# Oil-free rotary vane vacuum pump

## Who needs it
Builders of packaging, printing and woodworking machines need steady rough vacuum for holding and lifting. Oil mist spoils their goods, and oil changes stop their lines.

## Targets
- Flow: at least 35 m³/h of free air at 50 Hz.
- Vacuum: 100 mbar absolute or deeper with the inlet shut.
- The operator sets the vacuum by hand at the front, from 0.4 bar below atmosphere to full vacuum.
- Noise: 75 dB(A) at most at 1 m.
- Size: at most 600 mm long, 300 mm wide and 330 mm high, everything included.
- Mass: at most 45 kg, lifted by a hoist from one point on top.

## Duty and surroundings
- Runs all day, also with the inlet shut, in dusty rooms at 5 to 45 °C.
- Electrical parts protected to IP55.
- Machines are shipped with the pump bolted down, so it must stay held if they are tipped.

## Fits to
- A machine frame with four M6 screws from below, 190 mm across by 220 mm along the pump. Little vibration may reach the frame.
- A hose fitting with G3/4 thread, entering from above.
- Three-phase 400 V, 50 Hz. An overheated motor must be able to switch off the customer's contactor.

## Service
- Air filter and wearing parts are changed from the front with hand tools. Pump, hose and cables stay in place.

## Business
- 3,000 a year.
- Middle price class: buyers compare purchase price, but also count stoppages.
- We machine, grind, bend sheet and assemble in house. Regular suppliers cover welding, forging, stamping, extrusion, plastics, rubber, springs, coating and all common kinds of casting. Motors and standard parts are bought.

# The design

## What the brief asks in numbers

A four-pole motor turns at about 1,430 rpm. At 80% filling, 35 m³/h needs 35 / (60 × 1,430 × 0.8) = 510 cm³ a turn. Ideal compression of that flow peaks near 0.4 kW; dry vanes rub, so I choose 1.3 kW, or 8.7 N m. The hard cases are the inlet shut for hours in a 45 °C room, which heats the pump most, and a cold start, when the gaps are widest.

## Decisions

**1. The rotor sits on the motor's shaft.** A separate pump with its own bearings and a coupling is easier to exchange, but adds about 100 mm. This pump is 546.5 mm long with the knob right out, so that would break the 600 mm limit. The price is a special motor: a 24 × 100 mm shaft, a fixed front bearing and a flange of good run-out.

**2. Bore 120 mm, length 95 mm, offset 8 mm.** The largest sealed cell reaches on average 67.7 mm from the shaft; the rotor's radius is 51.9 mm. Thus π × (67.7² − 51.9²), less seven vanes of about 17 × 4 mm, times 95 mm gives about 520 cm³, or 44.5 m³/h swept. A 100 mm bore of the same proportions needs 137 mm of length. That uses most of the spare room and hangs the rotor further from its bearing.

**3. Seven slanted carbon vanes.** Carbon graphite runs dry. Slots offset 20 mm from the axis are 40 mm deep, and about 20 mm of each 38 mm vane stays in its slot at full reach. Radial slots ending at the same wall round the hub would be 32 mm deep and, with 2 mm to spare under the vane, would hold less than half of it. With 0.9 bar across it, a vane sees about 6 MPa in bending.

**4. Iron for the rotor and the walls round it.** Rotor, cylinder, flange and end cover are cast iron. An aluminium cylinder 100 K above room temperature would outgrow an iron rotor by 0.11 mm, half the total end play of 0.22 mm. The cold gaps are 0.10 mm at the top, 0.07 mm at the rear and 0.15 mm at the front. A ground shim sets the rear gap, and the rotor grows forward: 50 K above its housing, it gains 0.05 mm. The shaft seal's seat opens toward the rotor, because a seat open toward the motor would mean unbolting the pump to change the seal. Left bare, its 52 mm bore would join the vane slots, which reach to 19.7 mm from the axis. An iron cover with a 36 mm bore, ground flush with the flange, leaves 1.7 mm of land inside them.

**5. One fan cools motor and pump.** A second fan at the front would need a shaft through the end cover, another seal and the filter's space. So the motor's 160 mm fan blows through windows in its cowl into the hood. An air guide closes the hood's underside and sends the air between the fins of flange and cylinder. The motor flange is cut back to four lugs to let it pass.

**6. Filter, silencer and valves share one cover.** The inlet passage runs forward into a suction chamber with the filter. Exhaust enters a second chamber beside it, which damps the noise. A regulator and a blow-off valve screw into the front, each with an M33 × 2 thread.

**7. The regulator moves its seat.** The knob screws the seat toward a spring-loaded poppet through 9 mm, or six turns. Right in, the 1.59 N/mm spring is compressed 9.5 mm and gives 15 N. Even over the seat's outer edge, 13 mm across, that holds 1.14 bar, so the valve stays shut at full vacuum.

**8. The foot carries the motor, and the pump hangs on the motor.** Feet under both would have to be aligned. Rubber pads take the weight: 45 kg on four pads is about 0.4 MPa where the rail bears on them. Steel sleeves take the floor screws, and their 18 mm collars cannot pass the rail's 13.4 mm holes.

## How each family is made

- **Cylinder, flange, end cover:** sand-cast iron, machined and ground on the sealing faces. This asks for draft, thick walls and machining stock.
- **Rotor:** turned from iron bar, keyway broached, slots roughed and finished. The slots are straight and open at both ends.
- **Seal cover:** turned from iron bar, screwed into the flange and ground flush with it.
- **Vanes:** sawn and ground from graphite plate, with one constant section.
- **Foot and valve cover:** die-cast aluminium A380. The 3.5 mm walls and cored bosses are too fine for sand casting, and the volume carries the dies.
- **Hoods, terminal lid, knob, poppet:** injection moulded. The hoods are glass-filled nylon with walls of about 3 mm, draft and, in the main hood, slides for side openings.
- **Valve bodies, spindle, stem, sleeves:** turned from bar.
- **Air guide:** 1.52 mm aluminium sheet, laser cut and bent.
- **Mounts, cover gasket and eye cap:** moulded rubber, the cap in silicone. The flat lid gasket is die cut.

**Bought:** the motor with fan, cowl, terminal box and thermal switch; shaft seal 35 × 52 × 7, filter cartridge, cable glands, eye nut, O-rings, circlip, key, dowels and screws.

## Assembly

1. Drop the isolators into the foot, press on their pads, then fit the studs and air guide.
2. Press the seal into the flange, screw its cover on and bolt the flange to the motor. Set both on the foot.
3. Fit shim, key, rotor, washer and end screw.
4. Slide on the cylinder, tighten it and check the 0.1 mm gap with a feeler.
5. Insert the vanes; fit end cover, gasket, and valve cover with filter.
6. Build the two valves and screw them in. Fit the knob.
7. Fit the glands, main hood and lifting eye.
8. Connect the cables through the hood's side window, earth first, then close the terminal box.
9. Fit the front hood and rating plate. Push the cap over the lifting eye.

## Check against the brief

| Target | Verdict |
|---|---|
| 35 m³/h | To be tested; 44.5 m³/h swept, so 79% filling is enough |
| 100 mbar absolute | Missed cold, at an estimated 125 mbar; warm to be tested, estimated at 75 mbar |
| Hand setting, 0.4 bar to full vacuum | Holds shut at full vacuum; low end to be tested, estimated at 0.3 bar |
| 75 dB(A) | To be tested |
| 600 × 300 × 330 mm | Met: 546.5 × 256 × 299 mm, knob right out |
| 45 kg | Met: about 40 kg |
| One lifting point | Met for strength: the M8 eye is rated 140 kg; level hang to be tested |
| All-day running, 5 to 45 °C | To be tested with the inlet shut, and with dust between the fins, which the heat sum below leaves out |
| IP55 | Motor bought to IP55; closed terminal box to be tested |
| Held when tipped | Met: the collars are wider than the rail holes |
| M6 pattern, G3/4 from above | Met: M6 sleeves at 190 × 220 mm, open below; the G3/4 thread opens upward |
| Low vibration to the frame | To be tested |
| 400 V supply, contactor switch-off | Met: star links, and two studs for the thermal switch |
| Service from the front | Met for the filter (nine screws), the vanes (four more) and the shaft seal: once a puller has drawn the rotor off, three screws free the seal's cover, a magnet draws it from its recess, and the seal, 35 mm inside, passes over a shaft of 30 mm |
| Middle price | Not costed |

**Weak spots**

- Heat is the main one. If 840 W leaves through 0.28 m² of fins at 30 W/m²K, the iron runs 100 K above the room: 145 °C at 45 °C. A heat run must confirm it before release. The steel lifting eye stands on that iron and would burn a hand, so a silicone cap covers it, held by four ribs that grip the round collar under the eye. The cap is pulled off for the hoist and pushed back once the pump is in place. With 3,400 mm² of hot steel inside, 8,900 mm² of cap outside and 10 W/m²K at both, it runs about 28 K above the room: 73 °C at 45 °C, against 145 °C for bare steel. Where the ribs meet its wall it is hotter. The heat run must confirm that both can be touched. The blow-off valve passes the hot exhaust and ends only about 6 mm behind the hood's face, in a 58 mm opening that lets a finger in. It needs a guard that keeps fingers off and lets the air out; the model has none yet, and the pump can't be released without it. The heat run must also show how hot that guard gets.
- The rotor overhangs the motor's bearing and tilts by an estimated 0.03 mm at its rim, which uses up part of the front gap.
- Depth of vacuum depends on a warm pump, because the cold gaps must leave room for growth. The front gap must shrink, as growth and tilt take only 0.05 + 0.03 = 0.08 of its 0.15 mm; cold and hot runs must find the size that reaches 100 mbar without rubbing.

I have yet to put the smaller front gap and the blow-off valve's guard into the model below. Both hold up the release.

design.py (build123d, millimetres) builds the pieces and their assembly, and ends with product, the parts list, where each made piece names the folder of its shop programs. Its other words: bodies: what moves as one, the first standing still; joins: how the copies of a body hold; joints: a tree, each at 0 in the pose drawn; after: joints that move first; holds_by: the pair that keeps a setting, or hand, or load; flexible: thin and springy; stops: copies that meet at the end of a range; followers: pushed along until they touch; springs: their two ends; order: each copy with the way it comes from, and how far; show: about six seconds of the product at work; yearly: how many are made in a year; spec: the ratings, loads, sizes and flows of such a product; harnesses: wires and cables with their ends, holds and runs, cut to length. Part 1 of 3:

FILE: design.py
"""Oil-free rotary vane vacuum pump, 40 m3/h."""
import math
from functools import cache

from build123d import *


# Places. Depths count from the rear. Pieces on the shaft's axis have x to the right, y up and z forward.
AXIS_HEIGHT = 140
HOOD_REAR, SEAM, SEAM_GAP = 43, 378, 0.8
EYE_DEPTH, INLET_DEPTH, BOX_DEPTH, BOX_RISE, FOOT_DEPTH = 298, 337, 215, 3, 241
REGULATOR_AT, BLOW_OFF_AT = (-52.5, 34), (61, -15)
VALVES = [REGULATOR_AT, BLOW_OFF_AT]
WELLS, HOOD_TUBES = [(-77, 13), (77, 13), (0, -3)], [(0, 65), (0, -65)]

# Hoods
HALF_WIDTH, HALF_HEIGHT, SIDE_R, ARCH_R, ARCH_TOP, CORNER_R = 125, 85.5, 520, 195, 110, 5
HOOD_WALL, HOOD_LENGTH = 3, SEAM - SEAM_GAP - HOOD_REAR
LAP, REBATE_INSET, TONGUE_INSET = 6, 1.5, 1.75  # the main hood's tongue lies inside the front hood
SIDE_TAPER, TOP_TAPER = 4.6, 3  # the main hood's draft toward the rear
RIB_PITCH, GROOVE_DEPTH, GROOVE_FLOOR = 13, 2.2, 1.2
GROOVES = [RIB_PITCH * k for k in range(-5, 6)]
BELLY, BELLY_DRAFT, COWL_OPENING_R = 212, 1.1, 88  # open underside and rear wall
REAR_SCREWS = [(-98, -40), (98, -40)]
INLET_OPENING, EYE_OPENING, WINDOW, GLAND_NOTCH = 48, 19, 109, 88
NOSE_LENGTH, NOSE_STRAIGHT, NOSE_INSET, NOSE_TOP_TAPER, NOSE_R = 124, 14, 18.5, 1.5, 840
NOSE_GROOVE_DEPTH, NOSE_GROOVE_FLOOR, NOSE_GROOVE_ANGLE = 5, 3, 25
VALVE_OPENING, VALVE_PASSAGE, WELL_D, TUBE_RECESS = 58, 53.5, 14, 10
PLATE_SIZE, PLATE_CORNER, PLATE_AT, LABEL_T = (59, 37), 2.5, (61.5, 46.5), 0.3

# Motor: built to order on the feet and flange of IEC frame 90 B35, with a long shaft, a large fan and no lid
MOTOR_LENGTH, MOTOR_D, BARREL_D, NECK_D, NECK_LENGTH, COWL_LENGTH = 283, 174, 153, 137, 48, 70
FAN_D, FAN_W, FAN_DEPTH, COWL_WINDOW, COWL_LEG = 160, 40, 44, 20, 40
FLANGE_D, LUG_W, MOTOR_FLANGE_T, SPIGOT_D, SPIGOT_H, FLANGE_PCD = 144, 24, 11, 130, 3.5, 165  # IEC 60072 FF165, cut back to four lugs for the air
SHAFT_HEIGHT, MOTOR_FOOT_T = 90, 11
MOTOR_FEET = [(x, back) for x in (-70, 70) for back in (56, 156)]  # bare under the washers, so that the studs earth the foot
SHAFT_D, SHOULDER_D, JOURNAL_D, SHAFT_LENGTH, KEY_W, KEY_H, KEY_LENGTH, KEY_TOP = 24, 30, 35, 100, 8, 7, 50, 15  # key DIN 6885
BOX_SIZE, BOX_CORNER, BOX_FLOOR, BOX_TOP, LID_SCREW_PITCH, GLAND_X, GLAND_PITCH = 106, 6, 82, 110, 90, 95, 40
LID_SIZE, LID_HEIGHT, LID_R, LID_WALL, LID_SEAT = BOX_SIZE, 20.5, 280, 2.5, 12
LID_GASKET_T, LID_STOP, LID_STOP_D = 2, 1.5, 7.5  # the lid seats on four collars

# In the terminal box: x forward, y up, heights from its floor
BOARD_Y, BOARD_SIZE, BOARD_UNDER, BOARD_T, BOARD_EAR_W, BOARD_EAR_T, BOARD_SCREW_PITCH = 10, (70, 32), 9, 7, 10, 3, 80
TERMINAL_PITCH, TERMINAL_COLLAR, TERMINAL_TOP = 18, 2, 32  # a square pitch, so that the same links make star and delta
TERMINAL_ROWS = {-1: ["TB1", "U1", "V1", "W1"], 1: ["TB2", "W2", "U2", "V2"]}  # IEC 60034-8; TB is the thermal switch
LUG_T, WASHER_T, LOCK_WASHER_T, NUT_H = 0.8, 0.8, 0.9, 3.2  # all M4; a link is as thick as a washer
LEAD_SEAL_D, LEAD_SEAL_T, LEAD_PCD, LEAD_WELL_D, LEAD_WELL, WINDING_LEAD_D, SWITCH_LEAD_D = 26, 6, 16, 22, 12, 2.2, 1.9
EARTH_Y, EARTH_BOSS_D, EARTH_BOSS = -34, 12, 3
GLAND_H, GLAND_BORE, GLAND_GRIP, SUPPLY_D, CONTROL_D, JACKET_IN = 27, 13, 12, 9.5, 6, 11
CABLE_BEND, CABLE_TAIL, SUPPLY_TURN, CONTROL_TURN = 3.8, 3, 36, 32  # under its gland a cable turns out over the rail: radius in diameters, straight end, angles

# Pump
BORE, CYLINDER_LENGTH, OFFSET = 120, 95, 8
GAP, REAR_GAP, FRONT_GAP = 0.1, 0.07, 0.15  # cold; the rotor is held at its rear and grows toward the end cover
ROTOR_D, ROTOR_LENGTH = BORE - 2 * OFFSET - 2 * GAP, CYLINDER_LENGTH - REAR_GAP - FRONT_GAP
ROTOR_RECESS, BORE_LEAD, KEYWAY_TOP, SHIM_T, END_WASHER_T = 18, 0.5, 15.3, 1, 8
PULLER_THREAD, PULLER_PITCH, PULLER_RELIEF_D, PULLER_RELIEF = 33, 1.5, 33.4, 3
SHIM_BORE, END_WASHER_BORE = SHAFT_D + 0.3, 8.5
VANES, SLOT_W, SLOT_OFFSET, SLOT_FLOOR = 7, 4, 20, 8
VANE_T, VANE_H, VANE_LENGTH, VANE_LAND, VANE_BEVEL = 3.92, 38, 94.9, 0.8, 30
FLANGE_T, END_COVER_T, EYE_PAD_W, EYE_PAD_TOP, SPIGOT_FLOOR = 24, 14, 20, 106, 4
SEAL_D, SEAL_T, SEAL_FLOOR, SHAFT_HOLE = 52, 7, 8.5, JOURNAL_D + 1  # DIN 3760
SEAL_COVER_D, SEAL_COVER_T, SEAL_COVER_PCD, SEAL_COVER_SINK = 74, 7, 61, 4.3
SEAL_COVER_FLOOR = FLANGE_T - SEAL_COVER_T
RING_R, FIN_R, FIN_T, FIN_PITCH, FIN_FILLET, LOBE_R, SAND_DRAFT = 75, 126, 6, 9, 2.5, 12.5, 1
FIN_SIDE, FIN_BELOW, FIN_ARCH_R = 109, 76, ARCH_R - 9  # the fins fill the duct between hood and air guide
GALLERY_R, GALLERY_W, GALLERY_WALL = 74, 16, 7
GALLERIES = [(93, 128), (273, 308)]  # degrees past the sealing line
PORT_CUTTER, PORT_W, PORT_PATH_R, PORT_INSET = 50, 12, 44, 24
SUCTION_PORT, EXHAUST_PORT, LEAD_PORT, LEAD_PATH_R = (95, 133), 305, (45, 95), 38
INLET_AT, INLET_TOP, INLET_BOSS_D, PASSAGE_D, SUCTION_D = (-40, 57), 88, 42, 20, 28
INLET_THREAD, INLET_PITCH, INLET_CORE, INLET_THREAD_LENGTH, INLET_HOLE_DEPTH = 26.44, 1.814, 24.5, 16, 34  # ISO 228 G3/4
CYLINDER_COUNTERBORE, COVER_COUNTERBORE, DOWEL_D, DOWEL_LENGTH = 18, 7, 6, 16

# Blind holes: size, its depth, the drill and its depth
DOWEL_HOLE, SLIP_HOLE, FLANGE_BOLT_HOLE = (DOWEL_D, 9, 5.8, 10), (DOWEL_D + 0.03, 9, 5.8, 10), (10, 15, 8.5, 18)
EYE_HOLE, END_SCREW_HOLE, POST_HOLE, STUD_HOLE = (8, 18, 6.8, 22), (6, 15, 5, 18), (5, 10.5, 4.2, 13), (8, 17, 6.8, 19)
SEAL_COVER_HOLE = (4, 7, 3.3, 9)

# Valve cover and filter
COVER_SIZE, COVER_CORNER, COVER_FLANGE_T = (192, 150), 8, 6
TUB_SIZE, TUB_CORNER, TUB_HEIGHT, TUB_WALL, DIVIDER, DIVIDER_FILLET, DIE_DRAFT = (184, 142), 34, 49, 3.5, 5, 5, 1.5
COVER_SCREWS = [(x, way * y) for x, y in ((-85, 68), (89, 64)) for way in (-1, 1)]  # the cover fits one way only
PAD_D, PAD_TOP, PAD_T, POST_D, POST_TOP = 43, 50, 16, 13, 62
LOW_POSTS, HIGH_POSTS = WELLS[:2], WELLS[2:] + HOOD_TUBES  # those beside the valves are low, so that a socket fits the hexagons
FILTER_AT, FILTER_D, FILTER_BORE, FILTER_PACK, FILTER_SEAL_T, PLEATS, PLEAT_DEPTH, FILTER_GUIDE = (-47, -27), 76, 40, 40, 3.5, 64, 16.5, 30
GASKET_W, GASKET_T, GASKET_GROOVE_W, GASKET_GROOVE = 2.3, 2.5, 3.2, 1.9  # squeezed 24% when the covers meet
GASKET_LINE, GASKET_CORNER = [size - 2 for size in TUB_SIZE], TUB_CORNER - 1

# Valves: heights count from the pads of the valve cover
PORT_THREAD, PORT_PITCH, PORT_RELIEF, STUD_END, STUD_TOP, HEX_AF, HEX_TOP = 33, 2, 30, -PAD_T, -3, 41, 10
PORT_RING, PORT_RING_SEAT_D, PORT_RING_SEAT = (34, 2), 38, 1.5  # an O-ring in a recess of the pad
BARREL_OD, BARREL_TOP, VALVE_BORE, SEAT_D, SPRING_FLOOR, VALVE_STEP = 36, 48, 22, 12, -4, 27
SPINDLE_THREAD, SPINDLE_PITCH, SPINDLE_THREAD_LENGTH, KNOB_TRAVEL = 27, 1.5, 8, 4.5
SEAT_Z, SPINDLE_NECK, AIR_HOLE_D, AIR_HOLE_Z, AIR_WAY_TOP, KNOB_SEAT, PEG_D, PEG_AF, PEG_TOP = 14, 17, 6.5, 51, 55, 62, 14, 10, 68
CIRCLIP_Z, CIRCLIP_BORE, CIRCLIP_GROOVE, CIRCLIP_T = VALVE_STEP + SPINDLE_THREAD_LENGTH + 2 * KNOB_TRAVEL, 28, 29.4, 1.2  # DIN 472
INNER_RELIEF, CIRCLIP_SEAT = (SPINDLE_THREAD + 0.4, VALVE_STEP, VALVE_STEP + 3), (CIRCLIP_GROOVE, CIRCLIP_Z - 0.1, CIRCLIP_Z + CIRCLIP_T)
O_RING_BORE, O_RING_CORD, O_RING_GROOVE, O_RING_Z = 18.5, 2, 2.7, 18
POPPET_D, POPPET_T, POPPET_LIFT = 16, 2.5, 6
KNOB_D, KNOB_WAIST_D, KNOB_FACE_D, KNOB_RIM, KNOB_WAIST, KNOB_TOP, KNOB_WALL, CAP_D = 50, 48, 40, 16, 58, 76, 2.5, 36
DISC_D, DISC_HOLE, DISC_T, DISC_Z, DISC_LIFT = 40, 4.2, 1.52, 22.5, 4
CUP_D, THROAT_D, WEB, VENTS, VENT_D, VENT_PCD, GUIDE_D, STEM_HEAD_Z, STEM_RELIEF = 34, 25.5, (6, 14), 6, 7, 18, 6, -12, 1.1
REGULATOR_SPRING = {"wire": 1.1, "outer": 15, "active_coils": 3, "free_length": 20.5, "fitted_length": SEAT_Z - POPPET_T - SPRING_FLOOR}  # with the knob right in, it stays shut at full vacuum
BLOW_OFF_SPRING = {"wire": 0.6, "outer": 10, "active_coils": 5, "free_length": 24, "fitted_length": WEB[0] - STEM_HEAD_Z}

# Foot, air guide and eye
FOOT_WIDTH, FOOT_LENGTH, RAIL_BOTTOM, RAIL_TOP, FOOT_WALL, SOLE_SIZE, SOLE_H = 238, 260, 4.5, 15, 3.5, 40, 2
GUIDE_T, GUIDE_R, GUIDE_FRONT, GUIDE_PLAY, GUIDE_RIM, GUIDE_CHEEK, GUIDE_EAR, CLINCH_HOLE = 1.52, 2, SEAM - 4, 0.2, 8.5, 36.5, 70, 6.4
DECK_WIDTH, DECK_TOP, DECK_DRAFT, DECK_RIB = 170, AXIS_HEIGHT - SHAFT_HEIGHT - GUIDE_T, 3, 15
FIXINGS = [(x, y) for x in (-95, 95) for y in (-110, 110)]
ISOLATOR_D, ISOLATOR_WAIST, ISOLATOR_TOP, INSERT_D, RAIL_SLOT = 20, 13, 19.5, 9, 9
INSERT_HEAD_D, INSERT_HEAD, ISOLATOR_PAD_D, ISOLATOR_PAD_H = 18, (17, 18.5), 24, 12.5
COLLAR_D, COLLAR_BORE, COLLAR_SPIGOT, COLLAR_UNDER, COLLAR_RIM, COLLAR_H, EYE_D, EYE_BORE = 29, 8.5, 14, 5, 9, 11, 36, 20
EYE_CAP_D, EYE_CAP_WALL, EYE_CAP_FOOT, EYE_CAP_TOP, EYE_CAP_RIBS, EYE_CAP_GRIP = 48, 2.5, 4, 53, COLLAR_UNDER + 0.3, COLLAR_D - 0.6

CYLINDER_DEPTH = MOTOR_LENGTH + FLANGE_T
END_COVER_DEPTH = CYLINDER_DEPTH + CYLINDER_LENGTH
COVER_DEPTH = END_COVER_DEPTH + END_COVER_T
VALVE_DEPTH = COVER_DEPTH + PAD_TOP
INLET_Z, EYE_Z = INLET_DEPTH - CYLINDER_DEPTH, EYE_DEPTH - MOTOR_LENGTH
WELL_FOOT = COVER_DEPTH + POST_TOP - SEAM
WELL_FEET = {p: WELL_FOOT - (POST_TOP - PAD_TOP if p in LOW_POSTS else 0) for p in WELLS}
TUBE_SEAT = WELL_FOOT + 12
UP, DOWN = (Align.CENTER, Align.CENTER, Align.MIN), (Align.CENTER, Align.CENTER, Align.MAX)
HANGING, STANDING = (Align.CENTER, Align.MAX), (Align.CENTER, Align.MIN)


def about_bore(radius, angle):
    """A place round the bore's centre, so many degrees past the sealing line in the direction of rotation."""
    return -radius * math.sin(math.radians(angle)), radius * math.cos(math.radians(angle)) - OFFSET


BORE_AT = (0, -OFFSET)
CYLINDER_SCREWS = [about_bore(72, a) for a in (0, 72, 156, 252)]
END_SCREWS = [about_bore(69, a) for a in (53, 141, 233, 323)]
DOWELS = [about_bore(69, a) for a in (63, 216)]  # at both ends of the cylinder; not opposite, so that each piece fits one way only
JACKING_HOLES = [about_bore(69, a) for a in (83, 263)]
SUCTION_AT, EXHAUST_AT = about_bore(61.5, 115), about_bore(GALLERY_R, 296)
FLANGE_BOLTS = [tuple(p.position)[:2] for p in PolarLocations(FLANGE_PCD / 2, 4, 45)]
SEAL_COVER_SCREWS = [tuple(p.position)[:2] for p in PolarLocations(SEAL_COVER_PCD / 2, 3)]


def cones(places, d, start, end, draft):
    """Drafted bosses or holes along z, d across at their start and narrowing toward their end."""
    length = abs(end - start)
    return [Solid.make_cone(d / 2, d / 2 - length * math.tan(math.radians(draft)), length, Plane((*p, start), z_dir=(0, 0, end - start))) for p in places]


def drilled(d, depth, core=None, core_depth=None):
    """A blind hole down from z = 0 with its drill point; if tapped, the thread and the core hole under it."""
    core, core_depth = core or d, core_depth or depth
    with BuildPart() as hole:
        Cylinder(d / 2, depth, align=DOWN)
        with BuildSketch(Plane.XZ):
            Polygon((0, 0), (0, -core_depth - core / 2 * math.tan(math.radians(20))), (core / 2, -core_depth), (core / 2, 0), align=None)
        revolve(axis=Axis.Z)
    return hole.part


def turned(*profile):
    """A solid of revolution through corners (diameter, z)."""
    with BuildPart() as piece:
        with BuildSketch(Plane.XZ):
            Polygon(*[(d / 2, z) for d, z in profile], align=None)
        revolve(axis=Axis.Z)
    return piece.part


def arc_slot(radius, angles, width):
    """A curved slot round the bore's centre."""
    with BuildSketch() as slot:
        with BuildLine(mode=Mode.PRIVATE):
            path = CenterArc(BORE_AT, radius, 90 + angles[0], angles[1] - angles[0])
        SlotArc(path, width)
    return slot.sketch


# Hoods
def side_grooves(inset):
    """The grooves between the side ribs, in section."""
    with BuildSketch() as grooves:
        for y in GROOVES:
            floor = HALF_WIDTH - inset - SIDE_R + math.sqrt(SIDE_R**2 - y**2) - GROOVE_DEPTH
            half, flank = GROOVE_FLOOR / 2, 2 * GROOVE_DEPTH
            Polygon((floor, y + half), (floor, y - half), (floor + flank, y - half - flank), (floor + flank, y + half + flank), align=None)
        mirror(about=Plane.YZ)
    return grooves.sketch


def hood_section(z, side, top, corner, ribbed=True):
    """The barrel-sided outline at z, set in at the sides and at top and bottom; on the main hood with arch and ribs."""
    with BuildSketch(Plane.XY.offset(z)) as section:
        Rectangle(3 * HALF_WIDTH, 2 * (HALF_HEIGHT - top))
        for way in (-1, 1):
            with Locations(Location((way * (SIDE_R - HALF_WIDTH + side), 0), 90)):
                Circle(SIDE_R, mode=Mode.INTERSECT)
        fillet(section.vertices(), corner)
        if ribbed:
            rise = ARCH_TOP - HALF_HEIGHT
            foot = math.sqrt(2 * (ARCH_R - top) * rise - rise**2)
            with BuildLine():
                arch = ThreePointArc((foot, HALF_HEIGHT - top), (0, ARCH_TOP - top), (-foot, HALF_HEIGHT - top))
                Line(arch @ 1, arch @ 0)
            make_face()
            add(side_grooves(side), mode=Mode.SUBTRACT)
    return section.sketch.face()


@cache
def main_hood_skin():
    with BuildPart() as skin:
        loft([hood_section(0, SIDE_TAPER, TOP_TAPER, CORNER_R), hood_section(HOOD_LENGTH, 0, 0, CORNER_R)], ruled=True)
        loft([hood_section(z, inset, inset, CORNER_R - inset) for z, inset in ((HOOD_LENGTH - 1, TONGUE_INSET), (HOOD_LENGTH + LAP, TONGUE_INSET + 0.15))], ruled=True)
        add(cones(REAR_SCREWS, 5.7, -1, HOOD_WALL + 1, 1), mode=Mode.SUBTRACT)
    return skin.part


@cache
def main_hood_room():
    side_wall = HOOD_WALL + 0.3
    with BuildPart() as room:
        loft([hood_section(HOOD_WALL, SIDE_TAPER + side_wall, TOP_TAPER + HOOD_WALL, 2), hood_section(HOOD_LENGTH + LAP + 1, side_wall, HOOD_WALL, 2)], ruled=True)
        with BuildSketch(Plane.XY.offset(HOOD_WALL)), Locations((0, 12 - HALF_HEIGHT)):  # open underside
            Rectangle(BELLY, 20, align=HANGING)
        extrude(amount=HOOD_LENGTH + LAP, taper=-BELLY_DRAFT)
        with BuildSketch(Plane.XY.offset(HOOD_WALL + 2)):  # opening for the fan cowl
            Circle(COWL_OPENING_R)
            Rectangle(2 * COWL_OPENING_R, HALF_HEIGHT + 5, align=HANGING)
        extrude(amount=-HOOD_WALL - 3, taper=1)
    return room.part


@cache
def main_hood_openings():
    """What is open in the top, in the left side and under the terminal box."""
    with BuildPart() as top:
        with Locations((INLET_AT[0], ARCH_TOP - 18, INLET_DEPTH - HOOD_REAR)):
            Cone(INLET_OPENING / 2 - 1.5, INLET_OPENING / 2 + 1.5, 22, rotation=(-90, 0, 0), align=UP)
        with Locations(Pos(0, ARCH_TOP - ARCH_R, INLET_DEPTH - HOOD_REAR) * Rot(-90, math.degrees(math.asin(INLET_AT[0] / ARCH_R)), 0) * Pos(0, 0, ARCH_R - 2)):
            Cone(INLET_OPENING / 2 - 2, INLET_OPENING / 2 + 6, 8)  # flared rim
        with Locations((0, ARCH_TOP - 15, EYE_DEPTH - HOOD_REAR)):
            Cone(EYE_OPENING / 2 - 0.5, EYE_OPENING / 2 + 0.5, 20, rotation=(-90, 0, 0), align=UP)
    with BuildPart() as side:
        with BuildSketch(Plane((-HALF_WIDTH - 5, BOX_RISE, BOX_DEPTH - HOOD_REAR), x_dir=(0, 0, -1), z_dir=(1, 0, 0))):
            RectangleRounded(WINDOW, WINDOW, 7)
            Rectangle(GLAND_NOTCH, HALF_HEIGHT + BOX_RISE + 2, align=HANGING)
        extrude(amount=HALF_WIDTH + 5 - BOX_TOP + 2, taper=1)
    with BuildPart() as under:
        with BuildSketch(Plane((10 - BOX_TOP - 1, -HALF_HEIGHT - 5, BOX_DEPTH - HOOD_REAR), x_dir=(1, 0, 0), z_dir=(0, 1, 0))):
            Rectangle(20, WINDOW)
        extrude(amount=14, taper=1)
    return top.part, side.part, under.part


def make_main_hood():
    with BuildPart() as hood:
        add(main_hood_skin())
        for cut in (main_hood_room(), *main_hood_openings()):
            add(cut, mode=Mode.SUBTRACT)
    return hood.part


def nose_limit(inset):
    """All that lies behind the bowed front face."""
    return Solid.make_cylinder(NOSE_R - inset, 4 * HALF_HEIGHT, Plane((0, -2 * HALF_HEIGHT, NOSE_LENGTH - NOSE_R), x_dir=(1, 0, 0), z_dir=(0, 1, 0)))


def nose_grooves(wall):
    """Straight grooves, which run out of the bowed face, and the flat for the rating plate; with a wall, their backs."""
    floor, spread = NOSE_LENGTH - NOSE_GROOVE_DEPTH - wall, 2 * wall * math.tan(math.radians(45 - NOSE_GROOVE_ANGLE / 2))
    with BuildPart() as grooves:
        with BuildSketch(Plane.XY.offset(floor)), Locations(*[(0, y) for y in GROOVES]):
            Rectangle(2 * HALF_WIDTH, NOSE_GROOVE_FLOOR + spread)
        extrude(amount=NOSE_GROOVE_DEPTH + 1, taper=-NOSE_GROOVE_ANGLE)
        with BuildSketch(Plane.XY.offset(floor)), Locations(PLATE_AT):
            Rectangle(*[size + 1 + 2 * wall for size in PLATE_SIZE])
        extrude(amount=NOSE_GROOVE_DEPTH + 1, taper=-10)
    return grooves.part


@cache
def front_hood_skin():
    stations = [(0, 0), (NOSE_STRAIGHT, 0.4), (NOSE_LENGTH + 1, NOSE_INSET)]
    with BuildPart() as skin:
        loft([hood_section(z, side, NOSE_TOP_TAPER * z / NOSE_LENGTH, CORNER_R, False) for z, side in stations], ruled=True)
        add(nose_limit(0), mode=Mode.INTERSECT)
        fillet(skin.faces().sort_by(Axis.Z)[-1].edges(), 3.5)
        add(dome(0))
        with BuildSketch():  # the side grooves run out on the taper
            add(side_grooves(0))
        extrude(amount=NOSE_LENGTH / 2, taper=-0.6, mode=Mode.SUBTRACT)
        add(nose_grooves(0), mode=Mode.SUBTRACT)
        front, floor = NOSE_LENGTH + 1, WELL_FOOT + HOOD_WALL
        add(cones(VALVES, VALVE_OPENING, front, floor, 1), mode=Mode.SUBTRACT)
        add(cones(VALVES, VALVE_PASSAGE, floor + 1, min(WELL_FEET.values()) - 1, 1), mode=Mode.SUBTRACT)
        for place, foot in WELL_FEET.items():
            add(cones([place], WELL_D, front, foot + HOOD_WALL, 1), mode=Mode.SUBTRACT)
            add(cones([place], 5.7, foot + HOOD_WALL + 1, foot - 1, 1), mode=Mode.SUBTRACT)
        add(cones(HOOD_TUBES, TUBE_RECESS, front, TUBE_SEAT, 1), mode=Mode.SUBTRACT)
        add(cones(HOOD_TUBES, 6, TUBE_SEAT + 1, WELL_FOOT - 1, 1), mode=Mode.SUBTRACT)
    return skin.part


def dome(inset):
    """The arch of the main hood ends on the front hood as part of a sphere."""
    with BuildPart() as cap:
        with Locations((0, ARCH_TOP - ARCH_R, -2.5)):
            Sphere(ARCH_R - inset)
        with Locations((0, HALF_HEIGHT - inset - 3, -inset / 3)):
            Box(2 * HALF_WIDTH, ARCH_TOP, NOSE_LENGTH, align=(Align.CENTER, Align.MIN, Align.MIN), mode=Mode.INTERSECT)
    return cap.part


@cache
def front_hood_room():
    stations = [(-1, 4.3), (NOSE_STRAIGHT + 11, 5.2), (NOSE_LENGTH + 1, NOSE_INSET + HOOD_WALL)]
    with BuildPart() as room:
        loft([hood_section(z, side, HOOD_WALL + NOSE_TOP_TAPER * z / NOSE_LENGTH, 2, False) for z, side in stations], ruled=True)
        add(nose_limit(HOOD_WALL), mode=Mode.INTERSECT)
        add(dome(HOOD_WALL))
        loft([hood_section(z, inset, inset, CORNER_R - inset) for z, inset in ((-2, REBATE_INSET), (LAP + 0.5, REBATE_INSET + 0.2))], ruled=True)
        add(nose_grooves(HOOD_WALL - 0.4), mode=Mode.SUBTRACT)
        for places, d in ((VALVES, VALVE_OPENING), (HOOD_TUBES, TUBE_RECESS)):
            add(cones(places, d + 4, NOSE_LENGTH + 1, WELL_FOOT, 1), mode=Mode.SUBTRACT)
        for place, foot in WELL_FEET.items():
            add(cones([place], WELL_D + 4, NOSE_LENGTH + 1, foot, 1), mode=Mode.SUBTRACT)
        with BuildSketch(Plane.XY.offset(-1)), Locations((0, -HALF_HEIGHT)):  # the cooling air leaves underneath, between lips that clear the fins
            Rectangle(BELLY, 24)
        extrude(amount=WELL_FOOT - 20, taper=3)
    return room.part


def make_front_hood():
    with BuildPart() as hood:
        add(front_hood_skin())
        add(front_hood_room(), mode=Mode.SUBTRACT)
    return hood.part


def make_rating_plate():
    with BuildPart() as plate:
        with BuildSketch():
            RectangleRounded(*PLATE_SIZE, PLATE_CORNER)
        extrude(amount=LABEL_T)
    return plate.part


# Terminal box lid
LID_SCREWS = [tuple(p.position)[:2] for p in GridLocations(LID_SCREW_PITCH, LID_SCREW_PITCH, 2, 2)]


def lid_form(wall):
    """The crowned outside with its four screw pockets; with a wall, the room inside."""
    with BuildPart() as form:
        with BuildSketch():
            RectangleRounded(LID_SIZE - 2 * wall, LID_SIZE - 2 * wall, BOX_CORNER - wall)
        extrude(amount=LID_HEIGHT + 1, taper=2)
        with Locations((0, 0, LID_HEIGHT - LID_R)):
            Cylinder(LID_R - wall, 2 * LID_SIZE, rotation=(0, 90, 0), mode=Mode.INTERSECT)
        fillet(form.faces().sort_by(Axis.Z)[-1].edges(), 4.5 - wall)
        with BuildSketch(Plane.XY.offset(LID_SEAT - wall)), GridLocations(LID_SCREW_PITCH + 10, LID_SCREW_PITCH + 10, 2, 2):
            RectangleRounded(20 + 2 * wall, 20 + 2 * wall, 5 + wall)
        extrude(amount=LID_HEIGHT, taper=-2, mode=Mode.SUBTRACT)
        add(cones(LID_SCREWS, 8 if wall else 4.7, LID_SEAT + 1, -1, 1), mode=Mode.SUBTRACT)
    return form.part


def make_lid():
    with BuildPart() as lid:
        add(lid_form(0))
        add(lid_form(LID_WALL), mode=Mode.SUBTRACT)
    return lid.part


def box_opening():
    """The mouth of the terminal box, between its four screw columns."""
    with BuildSketch() as mouth:
        Rectangle(BOX_SIZE - 14, BOX_SIZE - 14)
        chamfer(mouth.vertices(), 12)
    return mouth.sketch


def make_lid_gasket():
    with BuildPart() as gasket:
        with BuildSketch():
            RectangleRounded(LID_SIZE, LID_SIZE, BOX_CORNER)
            add(box_opening(), mode=Mode.SUBTRACT)
            with Locations(*LID_SCREWS):
                Circle((LID_STOP_D + 0.5) / 2, mode=Mode.SUBTRACT)
        extrude(amount=LID_GASKET_T)
    return gasket.part


# Foot
DECK_STUDS = [(x, FOOT_DEPTH - MOTOR_LENGTH + back) for x, back in MOTOR_FEET]
GUIDE_SCREWS = [(-65, -105), (65, -105)]
DECK_HOLES = [(DECK_STUDS, STUD_HOLE), (GUIDE_SCREWS, POST_HOLE)]


@cache
def foot_form(wall):
    """Two rails and a deck for the motor; with a wall, the hollow underneath, with its ribs and bosses."""
    with BuildPart() as form:
        for width, top in ((FOOT_WIDTH + 10, RAIL_TOP), (DECK_WIDTH, DECK_TOP)):
            with BuildSketch(Plane.XY.offset(RAIL_BOTTOM)):
                Rectangle(width - 2 * wall, FOOT_LENGTH + 20)
            extrude(amount=top - wall - RAIL_BOTTOM, taper=DECK_DRAFT)
        with BuildSketch(Plane.XY.offset(RAIL_BOTTOM)):
            Rectangle(FOOT_WIDTH - 2 * wall, FOOT_LENGTH - 2 * wall)
        extrude(amount=DECK_TOP, taper=DECK_DRAFT, mode=Mode.INTERSECT)
        fillet(form.edges().filter_by(lambda edge: edge.center().Z > RAIL_BOTTOM + 1), 2)
        with BuildSketch(Plane.XY.offset(RAIL_BOTTOM - 1)):  # slots, and the walls beside them
            for x, y in FIXINGS:
                with Locations((math.copysign(FOOT_WIDTH / 2, x), y)):
                    Rectangle(FOOT_WIDTH - 2 * abs(x) - (ISOLATOR_PAD_D + 3 if wall else 0), RAIL_SLOT + 2 * wall)
        extrude(amount=RAIL_TOP + 1, taper=-2, mode=Mode.SUBTRACT)
        if wall:
            with BuildSketch(Plane.XY.offset(DECK_TOP - DECK_RIB)), Locations(*[(0, y) for x, y in DECK_STUDS + GUIDE_SCREWS if x > 0]):
                Rectangle(DECK_WIDTH, 3)
            extrude(amount=DECK_RIB, taper=-DECK_DRAFT, mode=Mode.SUBTRACT)
            for places, (d, _, _, depth) in DECK_HOLES:
                add(cones(places, 2 * d + 2, DECK_TOP, DECK_TOP - depth - 4, 2), mode=Mode.SUBTRACT)
        else:
            add(cones(FIXINGS, ISOLATOR_WAIST + 0.5, RAIL_TOP + 1, RAIL_TOP - FOOT_WALL - 1, 3), mode=Mode.SUBTRACT)
            for places, (_, _, core, depth) in DECK_HOLES:
                add(cones(places, core - 0.3, DECK_TOP + 1, DECK_TOP - depth, 2), mode=Mode.SUBTRACT)
    return form.part


def foot_soles():
    """The rim stands lower at the four corners."""
    outside, inside = [foot_form(wall).faces().sort_by(Axis.Z)[0] for wall in (0, FOOT_WALL)]
    with BuildSketch(Plane.XY.offset(RAIL_BOTTOM)) as corners, GridLocations(FOOT_WIDTH, FOOT_LENGTH, 2, 2):
        Rectangle(2 * SOLE_SIZE, 2 * SOLE_SIZE)
    with BuildPart() as soles:
        for corner in corners.sketch.faces():
            extrude(((outside - inside) & corner).faces(), SOLE_H)
    return soles.solids()


def make_foot():
    with BuildPart() as foot:
        add(foot_form(0))
        add(foot_form(FOOT_WALL), mode=Mode.SUBTRACT)
        add(foot_soles())
        for places, hole in DECK_HOLES:
            with Locations(*[(*p, DECK_TOP) for p in places]):
                add(drilled(*hole), mode=Mode.SUBTRACT)
    return foot.part


def isolator_skin():
    under = RAIL_TOP - FOOT_WALL + 1
    return turned((0, under), (ISOLATOR_WAIST - 1, under), (ISOLATOR_WAIST, under + 1), (ISOLATOR_WAIST, RAIL_TOP), (ISOLATOR_D, RAIL_TOP),
                  (ISOLATOR_D, ISOLATOR_TOP - 0.5), (ISOLATOR_D - 1, ISOLATOR_TOP), (0, ISOLATOR_TOP))


def make_isolator():
    """The upper half of a mount: it drops into the rail from above."""
    with BuildPart() as isolator:
        add(isolator_skin())
        add(isolator_insert_blank(), mode=Mode.SUBTRACT)
    return isolator.part


def isolator_insert_blank():
    """Its collar, bedded in the rubber, is wider than the rail's hole"""
    low, high = INSERT_HEAD
    return turned((0, 0), (INSERT_D - 1, 0), (INSERT_D, 0.5), (INSERT_D, low), (INSERT_HEAD_D, low), (INSERT_HEAD_D, high), (INSERT_D, high), (INSERT_D, ISOLATOR_TOP), (0, ISOLATOR_TOP))


def make_isolator_insert():
    with BuildPart() as insert:
        add(isolator_insert_blank())
        Hole(6 / 2)  # M6 for the floor screw
    return insert.part


def make_isolator_pad():  # the lower half of a mount, which carries the weight
    return make_ring(INSERT_D - 0.4, ISOLATOR_PAD_D, ISOLATOR_PAD_H)


# Air guide: it lies on the deck and shuts the main hood's underside, so that the fan's air passes the pump's fins
GUIDE_REAR = HOOD_REAR + HOOD_WALL + GUIDE_T + GUIDE_R


def guide_edge(way, depth):
    """Where the flat floor ends, on the left (-1) or the right (1)."""
    belly = BELLY / 2 + (depth - HOOD_REAR - HOOD_WALL) * math.tan(math.radians(BELLY_DRAFT))
    return Vector(way * (belly - GUIDE_PLAY - GUIDE_T - GUIDE_R), FOOT_DEPTH - depth)


def guide_floor():
    with BuildSketch() as floor:
        Polygon(guide_edge(-1, GUIDE_FRONT), guide_edge(1, GUIDE_FRONT), guide_edge(1, GUIDE_REAR), guide_edge(-1, GUIDE_REAR), align=None)
        with Locations((-DECK_WIDTH / 2, FOOT_DEPTH - BOX_DEPTH)):  # the cables' way out, and bend reliefs
            for size in ((HALF_WIDTH, GLAND_NOTCH), (3, GLAND_NOTCH + 3)):
                Rectangle(*size, align=(Align.MAX, Align.CENTER), mode=Mode.SUBTRACT)
        for places, (d, *_) in DECK_HOLES:
            with Locations(*places):
                Circle((d + 1) / 2, mode=Mode.SUBTRACT)
    return floor.sketch.face()


def guide_walls():
    """Each upright as a plane through the axis of its bend, facing outward, and its outline in that plane."""
    def upright(at, along):
        return Plane(Vector(at) + (0, 0, GUIDE_T + GUIDE_R), x_dir=along, z_dir=Vector(along).cross(Vector(0, 0, 1)))

    walls, rear, notch = [], GUIDE_REAR + 6, GLAND_NOTCH / 2 + 6
    for way, start, end in ((1, GUIDE_FRONT, rear), (-1, rear, BOX_DEPTH - notch), (-1, BOX_DEPTH + notch, GUIDE_FRONT)):  # rims, which steady the hood's sides
        along = guide_edge(way, end) - guide_edge(way, start)
        with BuildSketch() as rim:
            Rectangle(along.length, GUIDE_RIM, align=Align.MIN)
        walls.append((upright(guide_edge(way, start), along), rim.face()))
    for way in (-1, 1):  # cheeks beside the glands
        edge, inner, outer = guide_edge(1, BOX_DEPTH + way * GLAND_NOTCH / 2), DECK_WIDTH / 2 + 3, BOX_TOP + 6
        with BuildSketch() as cheek:
            corners = [(inner, 0), (edge.X, 0), (edge.X, 5), (outer, 5), (outer, GUIDE_CHEEK), (inner, GUIDE_CHEEK)]
            Polygon(*[(way * x, y) for x, y in corners[::way]], align=None)
        walls.append((upright((0, edge.Y), (-way, 0, 0)), cheek.face()))
    with BuildSketch() as ears:  # ears round the cowl, for the hood's screws
        root, outer = guide_edge(1, GUIDE_REAR).X, BELLY / 2 - 0.5
        Polygon((40, 0), (root, 0), (outer, GUIDE_RIM), (outer, GUIDE_EAR), (40, GUIDE_EAR), align=None)
        mirror(about=Plane.YZ)
        with Locations((0, SHAFT_HEIGHT - GUIDE_R)):
            Circle(COWL_OPENING_R, mode=Mode.SUBTRACT)
            with Locations(*REAR_SCREWS):
                Circle(CLINCH_HOLE / 2, mode=Mode.SUBTRACT)
    return walls + [(upright((0, FOOT_DEPTH - GUIDE_REAR), (-1, 0, 0)), ear) for ear in ears.faces()]


def make_air_guide():
    with BuildPart() as guide:
        extrude(guide_floor(), GUIDE_T)
        for plane, outline in guide_walls():
            wall = extrude(plane.offset(GUIDE_R) * outline, GUIDE_T, dir=plane.z_dir)
            revolve(wall.faces().sort_by(Axis.Z)[0], Axis(plane.origin, plane.x_dir), 90)
    return guide.part


def make_eye_collar():
    return turned((COLLAR_BORE, 0), (COLLAR_SPIGOT, 0), (COLLAR_SPIGOT, COLLAR_UNDER), (COLLAR_D, COLLAR_UNDER), (COLLAR_D, COLLAR_RIM), (EYE_BORE, COLLAR_H), (COLLAR_BORE, COLLAR_H))


def make_eye_cap():
    """Keeps hands off the hot lifting eye: four ribs pass beside its ring and grip the collar, and air parts the walls from the steel."""
    roof, reach, bore = EYE_CAP_TOP - EYE_CAP_WALL, EYE_CAP_D / 2 - 2, EYE_CAP_D - 2 * EYE_CAP_WALL
    with BuildPart() as cap:
        add(turned((0, roof), (bore - 2, roof), (bore, EYE_CAP_FOOT), (EYE_CAP_D, EYE_CAP_FOOT), (EYE_CAP_D - 2, EYE_CAP_TOP), (0, EYE_CAP_TOP)))
        fillet(cap.edges().sort_by(Axis.Z)[-1], 2)
        with Locations((0, 0, EYE_CAP_RIBS)), PolarLocations((reach + EYE_CAP_GRIP / 2) / 2, 4, 45):
            Box(reach - EYE_CAP_GRIP / 2, 3, roof + 1 - EYE_CAP_RIBS, align=UP)
    return cap.part


# Pump
def fin_tip(angle):
    """How far from the bore's centre a fin ends."""
    way, centre = Vector(1, 0).rotate(Axis.Z, angle), ARCH_TOP - ARCH_R + OFFSET
    arch = centre * way.Y + math.sqrt(FIN_ARCH_R**2 - (centre * way.X) ** 2)
    above = INLET_TOP + OFFSET - 1 if angle > 95 else FIN_R  # room for the hose fitting
    return 1 / max(1 / min(FIN_R, arch), abs(way.X) / FIN_SIDE, way.Y / above, -way.Y / FIN_BELOW)


def finned_outline(bosses, without=()):
    """The section that flange and cylinder share, so that the channels between their fins run through."""
    with BuildSketch() as outline:
        with Locations(BORE_AT):
            Circle(RING_R)
            for angle in range(0, 360, FIN_PITCH):
                if fin_tip(angle) > RING_R + 2 * FIN_T and angle not in without:
                    with PolarLocations(fin_tip(angle) / 2, 1, angle):
                        SlotOverall(fin_tip(angle), FIN_T)
        for angles in GALLERIES:
            add(arc_slot(GALLERY_R, angles, GALLERY_W + 2 * GALLERY_WALL))
        with Locations(*CYLINDER_SCREWS):
            Circle(LOBE_R)
        add(bosses)
        offset(amount=FIN_FILLET)
        offset(amount=-FIN_FILLET)
    return outline.sketch.face()


def lugged_flange():
    with BuildSketch() as flange:
        Circle(FLANGE_D / 2)
        with PolarLocations(0, 2, 45, 180):
            SlotCenterToCenter(FLANGE_PCD, LUG_W)
    return flange.sketch


def motor_flange_casting(stock=0):
    with BuildSketch() as bosses:
        add(lugged_flange())
        RectangleRounded(EYE_PAD_W, EYE_PAD_TOP + 3, 2, align=STANDING)
    face = Pos(0, 0, FLANGE_T / 2) * finned_outline(bosses.sketch, without=(90 - FIN_PITCH, 90 + FIN_PITCH))
    with BuildPart() as casting:
        for side in (face, -face):
            extrude(side, FLANGE_T / 2 + stock, taper=1.5)
    return casting.part


FLANGE_BORE = [(SPIGOT_D, 0), (SPIGOT_D, SPIGOT_FLOOR), (SEAL_D - 8, SPIGOT_FLOOR), (SEAL_D - 8, SEAL_FLOOR), (SEAL_D, SEAL_FLOOR), (SEAL_D, SEAL_FLOOR + SEAL_T),
               (SEAL_D + 1, SEAL_COVER_FLOOR), (SEAL_COVER_D, SEAL_COVER_FLOOR), (SEAL_COVER_D, FLANGE_T)]  # the seal's seat, with its lead-in, opens toward the rotor


def make_motor_flange():
    with BuildPart() as flange:
        add(motor_flange_casting())
        split(bisect_by=Plane.XZ.offset(-EYE_PAD_TOP))
        add(turned((0, 0), *FLANGE_BORE, (0, FLANGE_T)), mode=Mode.SUBTRACT)
        with Locations(*[(*p, SEAL_COVER_FLOOR) for p in SEAL_COVER_SCREWS]):
            add(drilled(*SEAL_COVER_HOLE), mode=Mode.SUBTRACT)
        with Locations(*FLANGE_BOLTS):
            add(drilled(*FLANGE_BOLT_HOLE), rotation=(180, 0, 0), mode=Mode.SUBTRACT)
        with Locations(*CYLINDER_SCREWS):
            Hole(8 / 2)
        with Locations(*[(*p, FLANGE_T) for p in DOWELS]):
            add(drilled(*DOWEL_HOLE), mode=Mode.SUBTRACT)
        with Locations((0, EYE_PAD_TOP, EYE_Z)):
            add(drilled(*EYE_HOLE), rotation=(-90, 0, 0), mode=Mode.SUBTRACT)
    return flange.part


def make_seal_cover():
    """Ground flush with the flange: it closes the seal's seat, so that the vane slots stay sealed from each other."""
    with BuildPart() as cover:
        add(make_ring(SHAFT_HOLE, SEAL_COVER_D - 0.04, SEAL_COVER_T))
        with Locations(*[(*p, SEAL_COVER_T) for p in SEAL_COVER_SCREWS]):
            CounterBoreHole(4.5 / 2, 8 / 2, SEAL_COVER_SINK)
    return cover.part


def cylinder_casting(stock=0):
    """The finned outside, drafted both ways from the plane of the inlet."""
    with BuildSketch() as boss, Locations(INLET_AT):
        Circle(PASSAGE_D / 2 + GALLERY_WALL)
    face = Pos(0, 0, INLET_Z) * finned_outline(boss.sketch)
    with BuildPart() as casting:
        extrude(face, CYLINDER_LENGTH - INLET_Z + stock, dir=(0, 0, 1), taper=SAND_DRAFT)
        extrude(-face, INLET_Z + stock, dir=(0, 0, -1), taper=SAND_DRAFT)
        with Locations((INLET_AT[0], INLET_TOP + stock, INLET_Z)):
            Cylinder(INLET_BOSS_D / 2, 54 + stock, rotation=(90, 0, 0), align=UP)
    return casting.part


def make_cylinder():
    with BuildPart() as cylinder:
        add(cylinder_casting())
        with BuildSketch():
            with Locations(BORE_AT):
                Circle(BORE / 2)
            add([arc_slot(GALLERY_R, angles, GALLERY_W) for angles in GALLERIES])
        extrude(amount=CYLINDER_LENGTH, mode=Mode.SUBTRACT)
        with BuildSketch(Plane.XY.offset(PORT_INSET), Plane.XY.offset(CYLINDER_LENGTH - PORT_INSET - PORT_W)):  # ports, with lands for the vanes
            add(arc_slot(PORT_PATH_R, SUCTION_PORT, PORT_CUTTER))
            add(arc_slot(LEAD_PATH_R, LEAD_PORT, PORT_CUTTER))  # a shallow lead fills each cell as soon as it grows
            with Locations(about_bore(PORT_PATH_R, EXHAUST_PORT)):
                Circle(PORT_CUTTER / 2)
        extrude(amount=PORT_W, mode=Mode.SUBTRACT)
        with Locations((INLET_AT[0], INLET_TOP, INLET_Z)):
            add(drilled(INLET_THREAD, INLET_THREAD_LENGTH, INLET_CORE, INLET_HOLE_DEPTH), rotation=(-90, 0, 0), mode=Mode.SUBTRACT)
        with Locations((0, 0, CYLINDER_LENGTH)):
            with Locations(INLET_AT):
                add(drilled(PASSAGE_D, CYLINDER_LENGTH - INLET_Z), mode=Mode.SUBTRACT)
            with Locations(*CYLINDER_SCREWS):
                CounterBoreHole(9 / 2, 14 / 2, CYLINDER_COUNTERBORE)
            with Locations(*END_SCREWS):
                add(drilled(*END_SCREW_HOLE), mode=Mode.SUBTRACT)
            with Locations(*DOWELS):
                add(drilled(*DOWEL_HOLE), mode=Mode.SUBTRACT)
        with Locations(*DOWELS):
            add(drilled(*SLIP_HOLE), rotation=(180, 0, 0), mode=Mode.SUBTRACT)
    return cylinder.part


def make_rotor():
    with BuildPart() as rotor:
        with BuildSketch():
            Circle(ROTOR_D / 2)
            Circle(SHAFT_D / 2, mode=Mode.SUBTRACT)
            Rectangle(KEYWAY_TOP, KEY_W, align=(Align.MIN, Align.CENTER), mode=Mode.SUBTRACT)
            with PolarLocations(0, VANES), Locations((SLOT_FLOOR, -SLOT_OFFSET)):  # the slots lean forward
                Rectangle(ROTOR_D / 2, SLOT_W, align=(Align.MIN, Align.CENTER), mode=Mode.SUBTRACT)
        extrude(amount=ROTOR_LENGTH)
        with Locations((0, 0, ROTOR_LENGTH)):
            Hole(PULLER_THREAD / 2, ROTOR_RECESS)  # M33 x 1.5 for a puller
        with Locations((0, 0, ROTOR_LENGTH - ROTOR_RECESS)):
            Cylinder(PULLER_RELIEF_D / 2, PULLER_RELIEF, align=UP, mode=Mode.SUBTRACT)
        Cone(SHAFT_D / 2 + BORE_LEAD, SHAFT_D / 2 - BORE_LEAD, 2 * BORE_LEAD, align=UP, mode=Mode.SUBTRACT)
    return rotor.part


def make_shim():
    """Ground to suit, from a depth gauge's reading between the flange and the shaft's shoulder: it sets the rear gap."""
    return make_ring(SHIM_BORE, SHOULDER_D, SHIM_T)


def make_rotor_washer():
    return make_ring(END_WASHER_BORE, SHOULDER_D, END_WASHER_T)


VANE_SECTION = [(0, -VANE_T / 2), (VANE_H - (VANE_T - VANE_LAND) * math.tan(math.radians(VANE_BEVEL)), -VANE_T / 2),
                (VANE_H, VANE_T / 2 - VANE_LAND), (VANE_H, VANE_T / 2), (0, VANE_T / 2)]


def make_vane():
    with BuildPart() as vane:
        with BuildSketch():
            Polygon(*VANE_SECTION, align=None)
        extrude(amount=VANE_LENGTH)
    return vane.part


def vane_root(angle):
    """How far along its slot a vane's root lies when its tip is on the bore."""
    centre = Vector(BORE_AT).rotate(Axis.Z, -angle)
    return min(centre.X + math.sqrt((BORE / 2) ** 2 - (y - SLOT_OFFSET - centre.Y) ** 2) - x for x, y in VANE_SECTION) - 0.02


def end_cover_casting(stock=0):
    with BuildPart() as casting:
        with BuildSketch(Plane.XY.offset(END_COVER_T / 2)):
            RectangleRounded(*COVER_SIZE, COVER_CORNER)
        extrude(amount=END_COVER_T / 2 + stock, both=True, taper=1.5)
    return casting.part


def gasket_band(width):
    """Round both chambers and along the wall between them."""
    with BuildSketch() as band:
        RectangleRounded(*[size + width for size in GASKET_LINE], GASKET_CORNER + width / 2)
        RectangleRounded(*[size - width for size in GASKET_LINE], GASKET_CORNER - width / 2, mode=Mode.SUBTRACT)
        Rectangle(width, GASKET_LINE[1])
    return band.sketch


def make_end_cover():
    with BuildPart() as cover:
        add(end_cover_casting())
        with Locations((0, 0, END_COVER_T)):
            for places, d in (([INLET_AT, EXHAUST_AT], PASSAGE_D), ([SUCTION_AT], SUCTION_D), (COVER_SCREWS + JACKING_HOLES, 6)):
                with Locations(*places):
                    Hole(d / 2)
            with Locations(*END_SCREWS):
                CounterBoreHole(6.6 / 2, 11 / 2, COVER_COUNTERBORE)
        with Locations(*DOWELS):
            add(drilled(*SLIP_HOLE), rotation=(180, 0, 0), mode=Mode.SUBTRACT)
        with BuildSketch(Plane.XY.offset(END_COVER_T)):
            add(gasket_band(GASKET_GROOVE_W))
        extrude(amount=-GASKET_GROOVE, mode=Mode.SUBTRACT)
    return cover.part


def chambers():
    """The suction chamber on the left and the exhaust chamber on the right."""
    with BuildSketch() as pair:
        RectangleRounded(*[size - 2 * TUB_WALL for size in TUB_SIZE], TUB_CORNER - TUB_WALL)
        Rectangle(DIVIDER, TUB_SIZE[1], mode=Mode.SUBTRACT)
        fillet(pair.vertices().filter_by(lambda v: abs(v.X) < DIVIDER), DIVIDER_FILLET)
    return pair.sketch


def make_cover_gasket():
    with BuildPart() as gasket:
        extrude(gasket_band(GASKET_W), GASKET_T)
        fillet(gasket.edges().filter_by(Axis.Z, reverse=True), 1)
    return gasket.part


def valve_cover_skin(stock=0):
    with BuildPart() as skin:
        with BuildSketch():
            RectangleRounded(*TUB_SIZE, TUB_CORNER)
        extrude(amount=TUB_HEIGHT, taper=DIE_DRAFT)
        fillet(skin.faces().sort_by(Axis.Z)[-1].edges(), 3)
        with BuildSketch(Plane.XY.offset(-stock)):
            RectangleRounded(*COVER_SIZE, COVER_CORNER)
        extrude(amount=COVER_FLANGE_T + stock, taper=2)
        fillet(skin.faces().filter_by(Plane.XY).sort_by(Axis.Z)[1].inner_wires()[0].edges(), 1)
        add(cones(VALVES, PAD_D, TUB_HEIGHT - 1, PAD_TOP + stock, 5))
        for places, top in ((LOW_POSTS, PAD_TOP), (HIGH_POSTS, POST_TOP)):
            add(cones(places, POST_D, COVER_FLANGE_T - 1, top, DIE_DRAFT))
            add(cones(places, 4, top, top - 12, 3), mode=Mode.SUBTRACT)
        add(cones(VALVES, PORT_RELIEF, PAD_TOP + 1, PAD_TOP - PAD_T - 1, 3), mode=Mode.SUBTRACT)
    return skin.part


def valve_cover_room():
    floor = TUB_HEIGHT - TUB_WALL
    with BuildPart() as room:
        with BuildSketch(Plane.XY.offset(-1)):
            add(chambers())
        extrude(amount=floor + 1, taper=DIE_DRAFT)
        fillet(room.edges().group_by(Axis.Z)[-1], 1.5)
        add(cones(VALVES, PAD_D, floor + 1, PAD_TOP - PAD_T, 4), mode=Mode.SUBTRACT)
        add(cones(LOW_POSTS, POST_D - 1, floor + 1, PAD_TOP - PAD_T - 1, 3), mode=Mode.SUBTRACT)
        with BuildSketch(Plane.XY.offset(floor + 1)) as cross:  # ribs that guide the filter and grip its end seal
            with Locations(FILTER_AT), PolarLocations(0, 2, angular_range=180):
                SlotOverall(FILTER_BORE + 0.8, 4)
            fillet(cross.vertices().sort_by_distance(FILTER_AT)[:4], 1.5)
        extrude(-cross.sketch.face(), FILTER_GUIDE + 1, taper=DIE_DRAFT, mode=Mode.SUBTRACT)
        fillet([edge for face in room.faces().group_by(Axis.Z)[-1] for wire in face.inner_wires() for edge in wire.edges()], 0.8)
    return room.part

def make_valve_cover():
    with BuildPart() as cover:
        add(valve_cover_skin())
        add(valve_cover_room(), mode=Mode.SUBTRACT)
        with Locations(*[(*p, PAD_TOP) for p in VALVES]):
            CounterBoreHole(PORT_THREAD / 2, PORT_RING_SEAT_D / 2, PORT_RING_SEAT, PAD_T + 1)
        with Locations(*COVER_SCREWS):
            Hole(6.6 / 2)
        with Locations(*[(*p, PAD_TOP) for p in LOW_POSTS], *[(*p, POST_TOP) for p in HIGH_POSTS]):
            add(drilled(*POST_HOLE), mode=Mode.SUBTRACT)
    return cover.part


# Valves
STUD_TIP = [(PORT_RELIEF, STUD_END), (PORT_THREAD, STUD_END + 1.5)]
O_RING_BORE_PROFILE = [(VALVE_BORE + 1.4, VALVE_STEP), (VALVE_BORE, VALVE_STEP - 2), (VALVE_BORE, SPRING_FLOOR)]  # with its lead-in


def barrel(d, top):
    return [(d - 1, top), (d, top - 0.5), (d, HEX_TOP)]


def valve_blank(d, top):
    """Threaded stud, hexagon and barrel."""
    with BuildPart() as blank:
        add(turned((0, STUD_END), *STUD_TIP, (PORT_THREAD, STUD_TOP), (PORT_RELIEF, STUD_TOP), (PORT_RELIEF, 0), *barrel(d, top)[::-1], (0, top)))
        with BuildSketch():
            RegularPolygon(HEX_AF / 2, 6, major_radius=False)
        extrude(amount=HEX_TOP)
    return blank.part


def make_regulator_body():
    with BuildPart() as body:
        add(valve_blank(BARREL_OD, BARREL_TOP))
        add(turned((0, STUD_END), (SEAT_D, STUD_END), (SEAT_D, SPRING_FLOOR), *O_RING_BORE_PROFILE[::-1], (SPINDLE_THREAD, VALVE_STEP),
                   (SPINDLE_THREAD, CIRCLIP_Z), (CIRCLIP_BORE, CIRCLIP_Z), (CIRCLIP_BORE, BARREL_TOP), (0, BARREL_TOP)), mode=Mode.SUBTRACT)
        for d, low, high in (INNER_RELIEF, CIRCLIP_SEAT):
            with Locations((0, 0, low)):
                Cylinder(d / 2, high - low, align=UP, mode=Mode.SUBTRACT)
    return body.part


SPINDLE_NOSE, SPINDLE_SHOULDER, SPINDLE_COLLAR = VALVE_BORE - 0.1, VALVE_STEP + KNOB_TRAVEL, CIRCLIP_Z - KNOB_TRAVEL
SEAT_END = [(SEAT_D + 1, SEAT_Z), (SPINDLE_NOSE, SEAT_Z + 1), (SPINDLE_NOSE, SPINDLE_SHOULDER), (SPINDLE_THREAD - 2, SPINDLE_SHOULDER), (SPINDLE_THREAD, SPINDLE_SHOULDER + 1)]
KNOB_END = [(PEG_D, PEG_TOP), (PEG_D, KNOB_SEAT), (SPINDLE_NECK, KNOB_SEAT), (SPINDLE_NECK, SPINDLE_COLLAR), (SPINDLE_THREAD - 0.6, SPINDLE_COLLAR), (SPINDLE_THREAD, SPINDLE_COLLAR - 0.3)]


def make_spindle():
    with BuildPart() as spindle:
        add(turned((0, SEAT_Z), *SEAT_END, *KNOB_END[::-1], (0, PEG_TOP)))
        with Locations((0, 0, O_RING_Z - O_RING_GROOVE / 2)):
            add(make_ring(O_RING_BORE, VALVE_BORE, O_RING_GROOVE), mode=Mode.SUBTRACT)
        with Locations((0, 0, SEAT_Z)):
            add(drilled(SEAT_D, AIR_WAY_TOP - SEAT_Z), rotation=(180, 0, 0), mode=Mode.SUBTRACT)
        with Locations((0, 0, PEG_TOP)):
            Hole(4 / 2)
        with Locations((0, 0, AIR_HOLE_Z)):
            for rotation in ((90, 0, 0), (0, 90, 0)):
                Cylinder(AIR_HOLE_D / 2, 2 * SPINDLE_NECK, rotation=rotation, mode=Mode.SUBTRACT)
        with Locations((0, 0, KNOB_SEAT)), GridLocations(0, PEG_AF + 2, 1, 2):  # flats that drive it
            Box(PEG_D, 2, PEG_TOP - KNOB_SEAT, align=UP, mode=Mode.SUBTRACT)
    return spindle.part
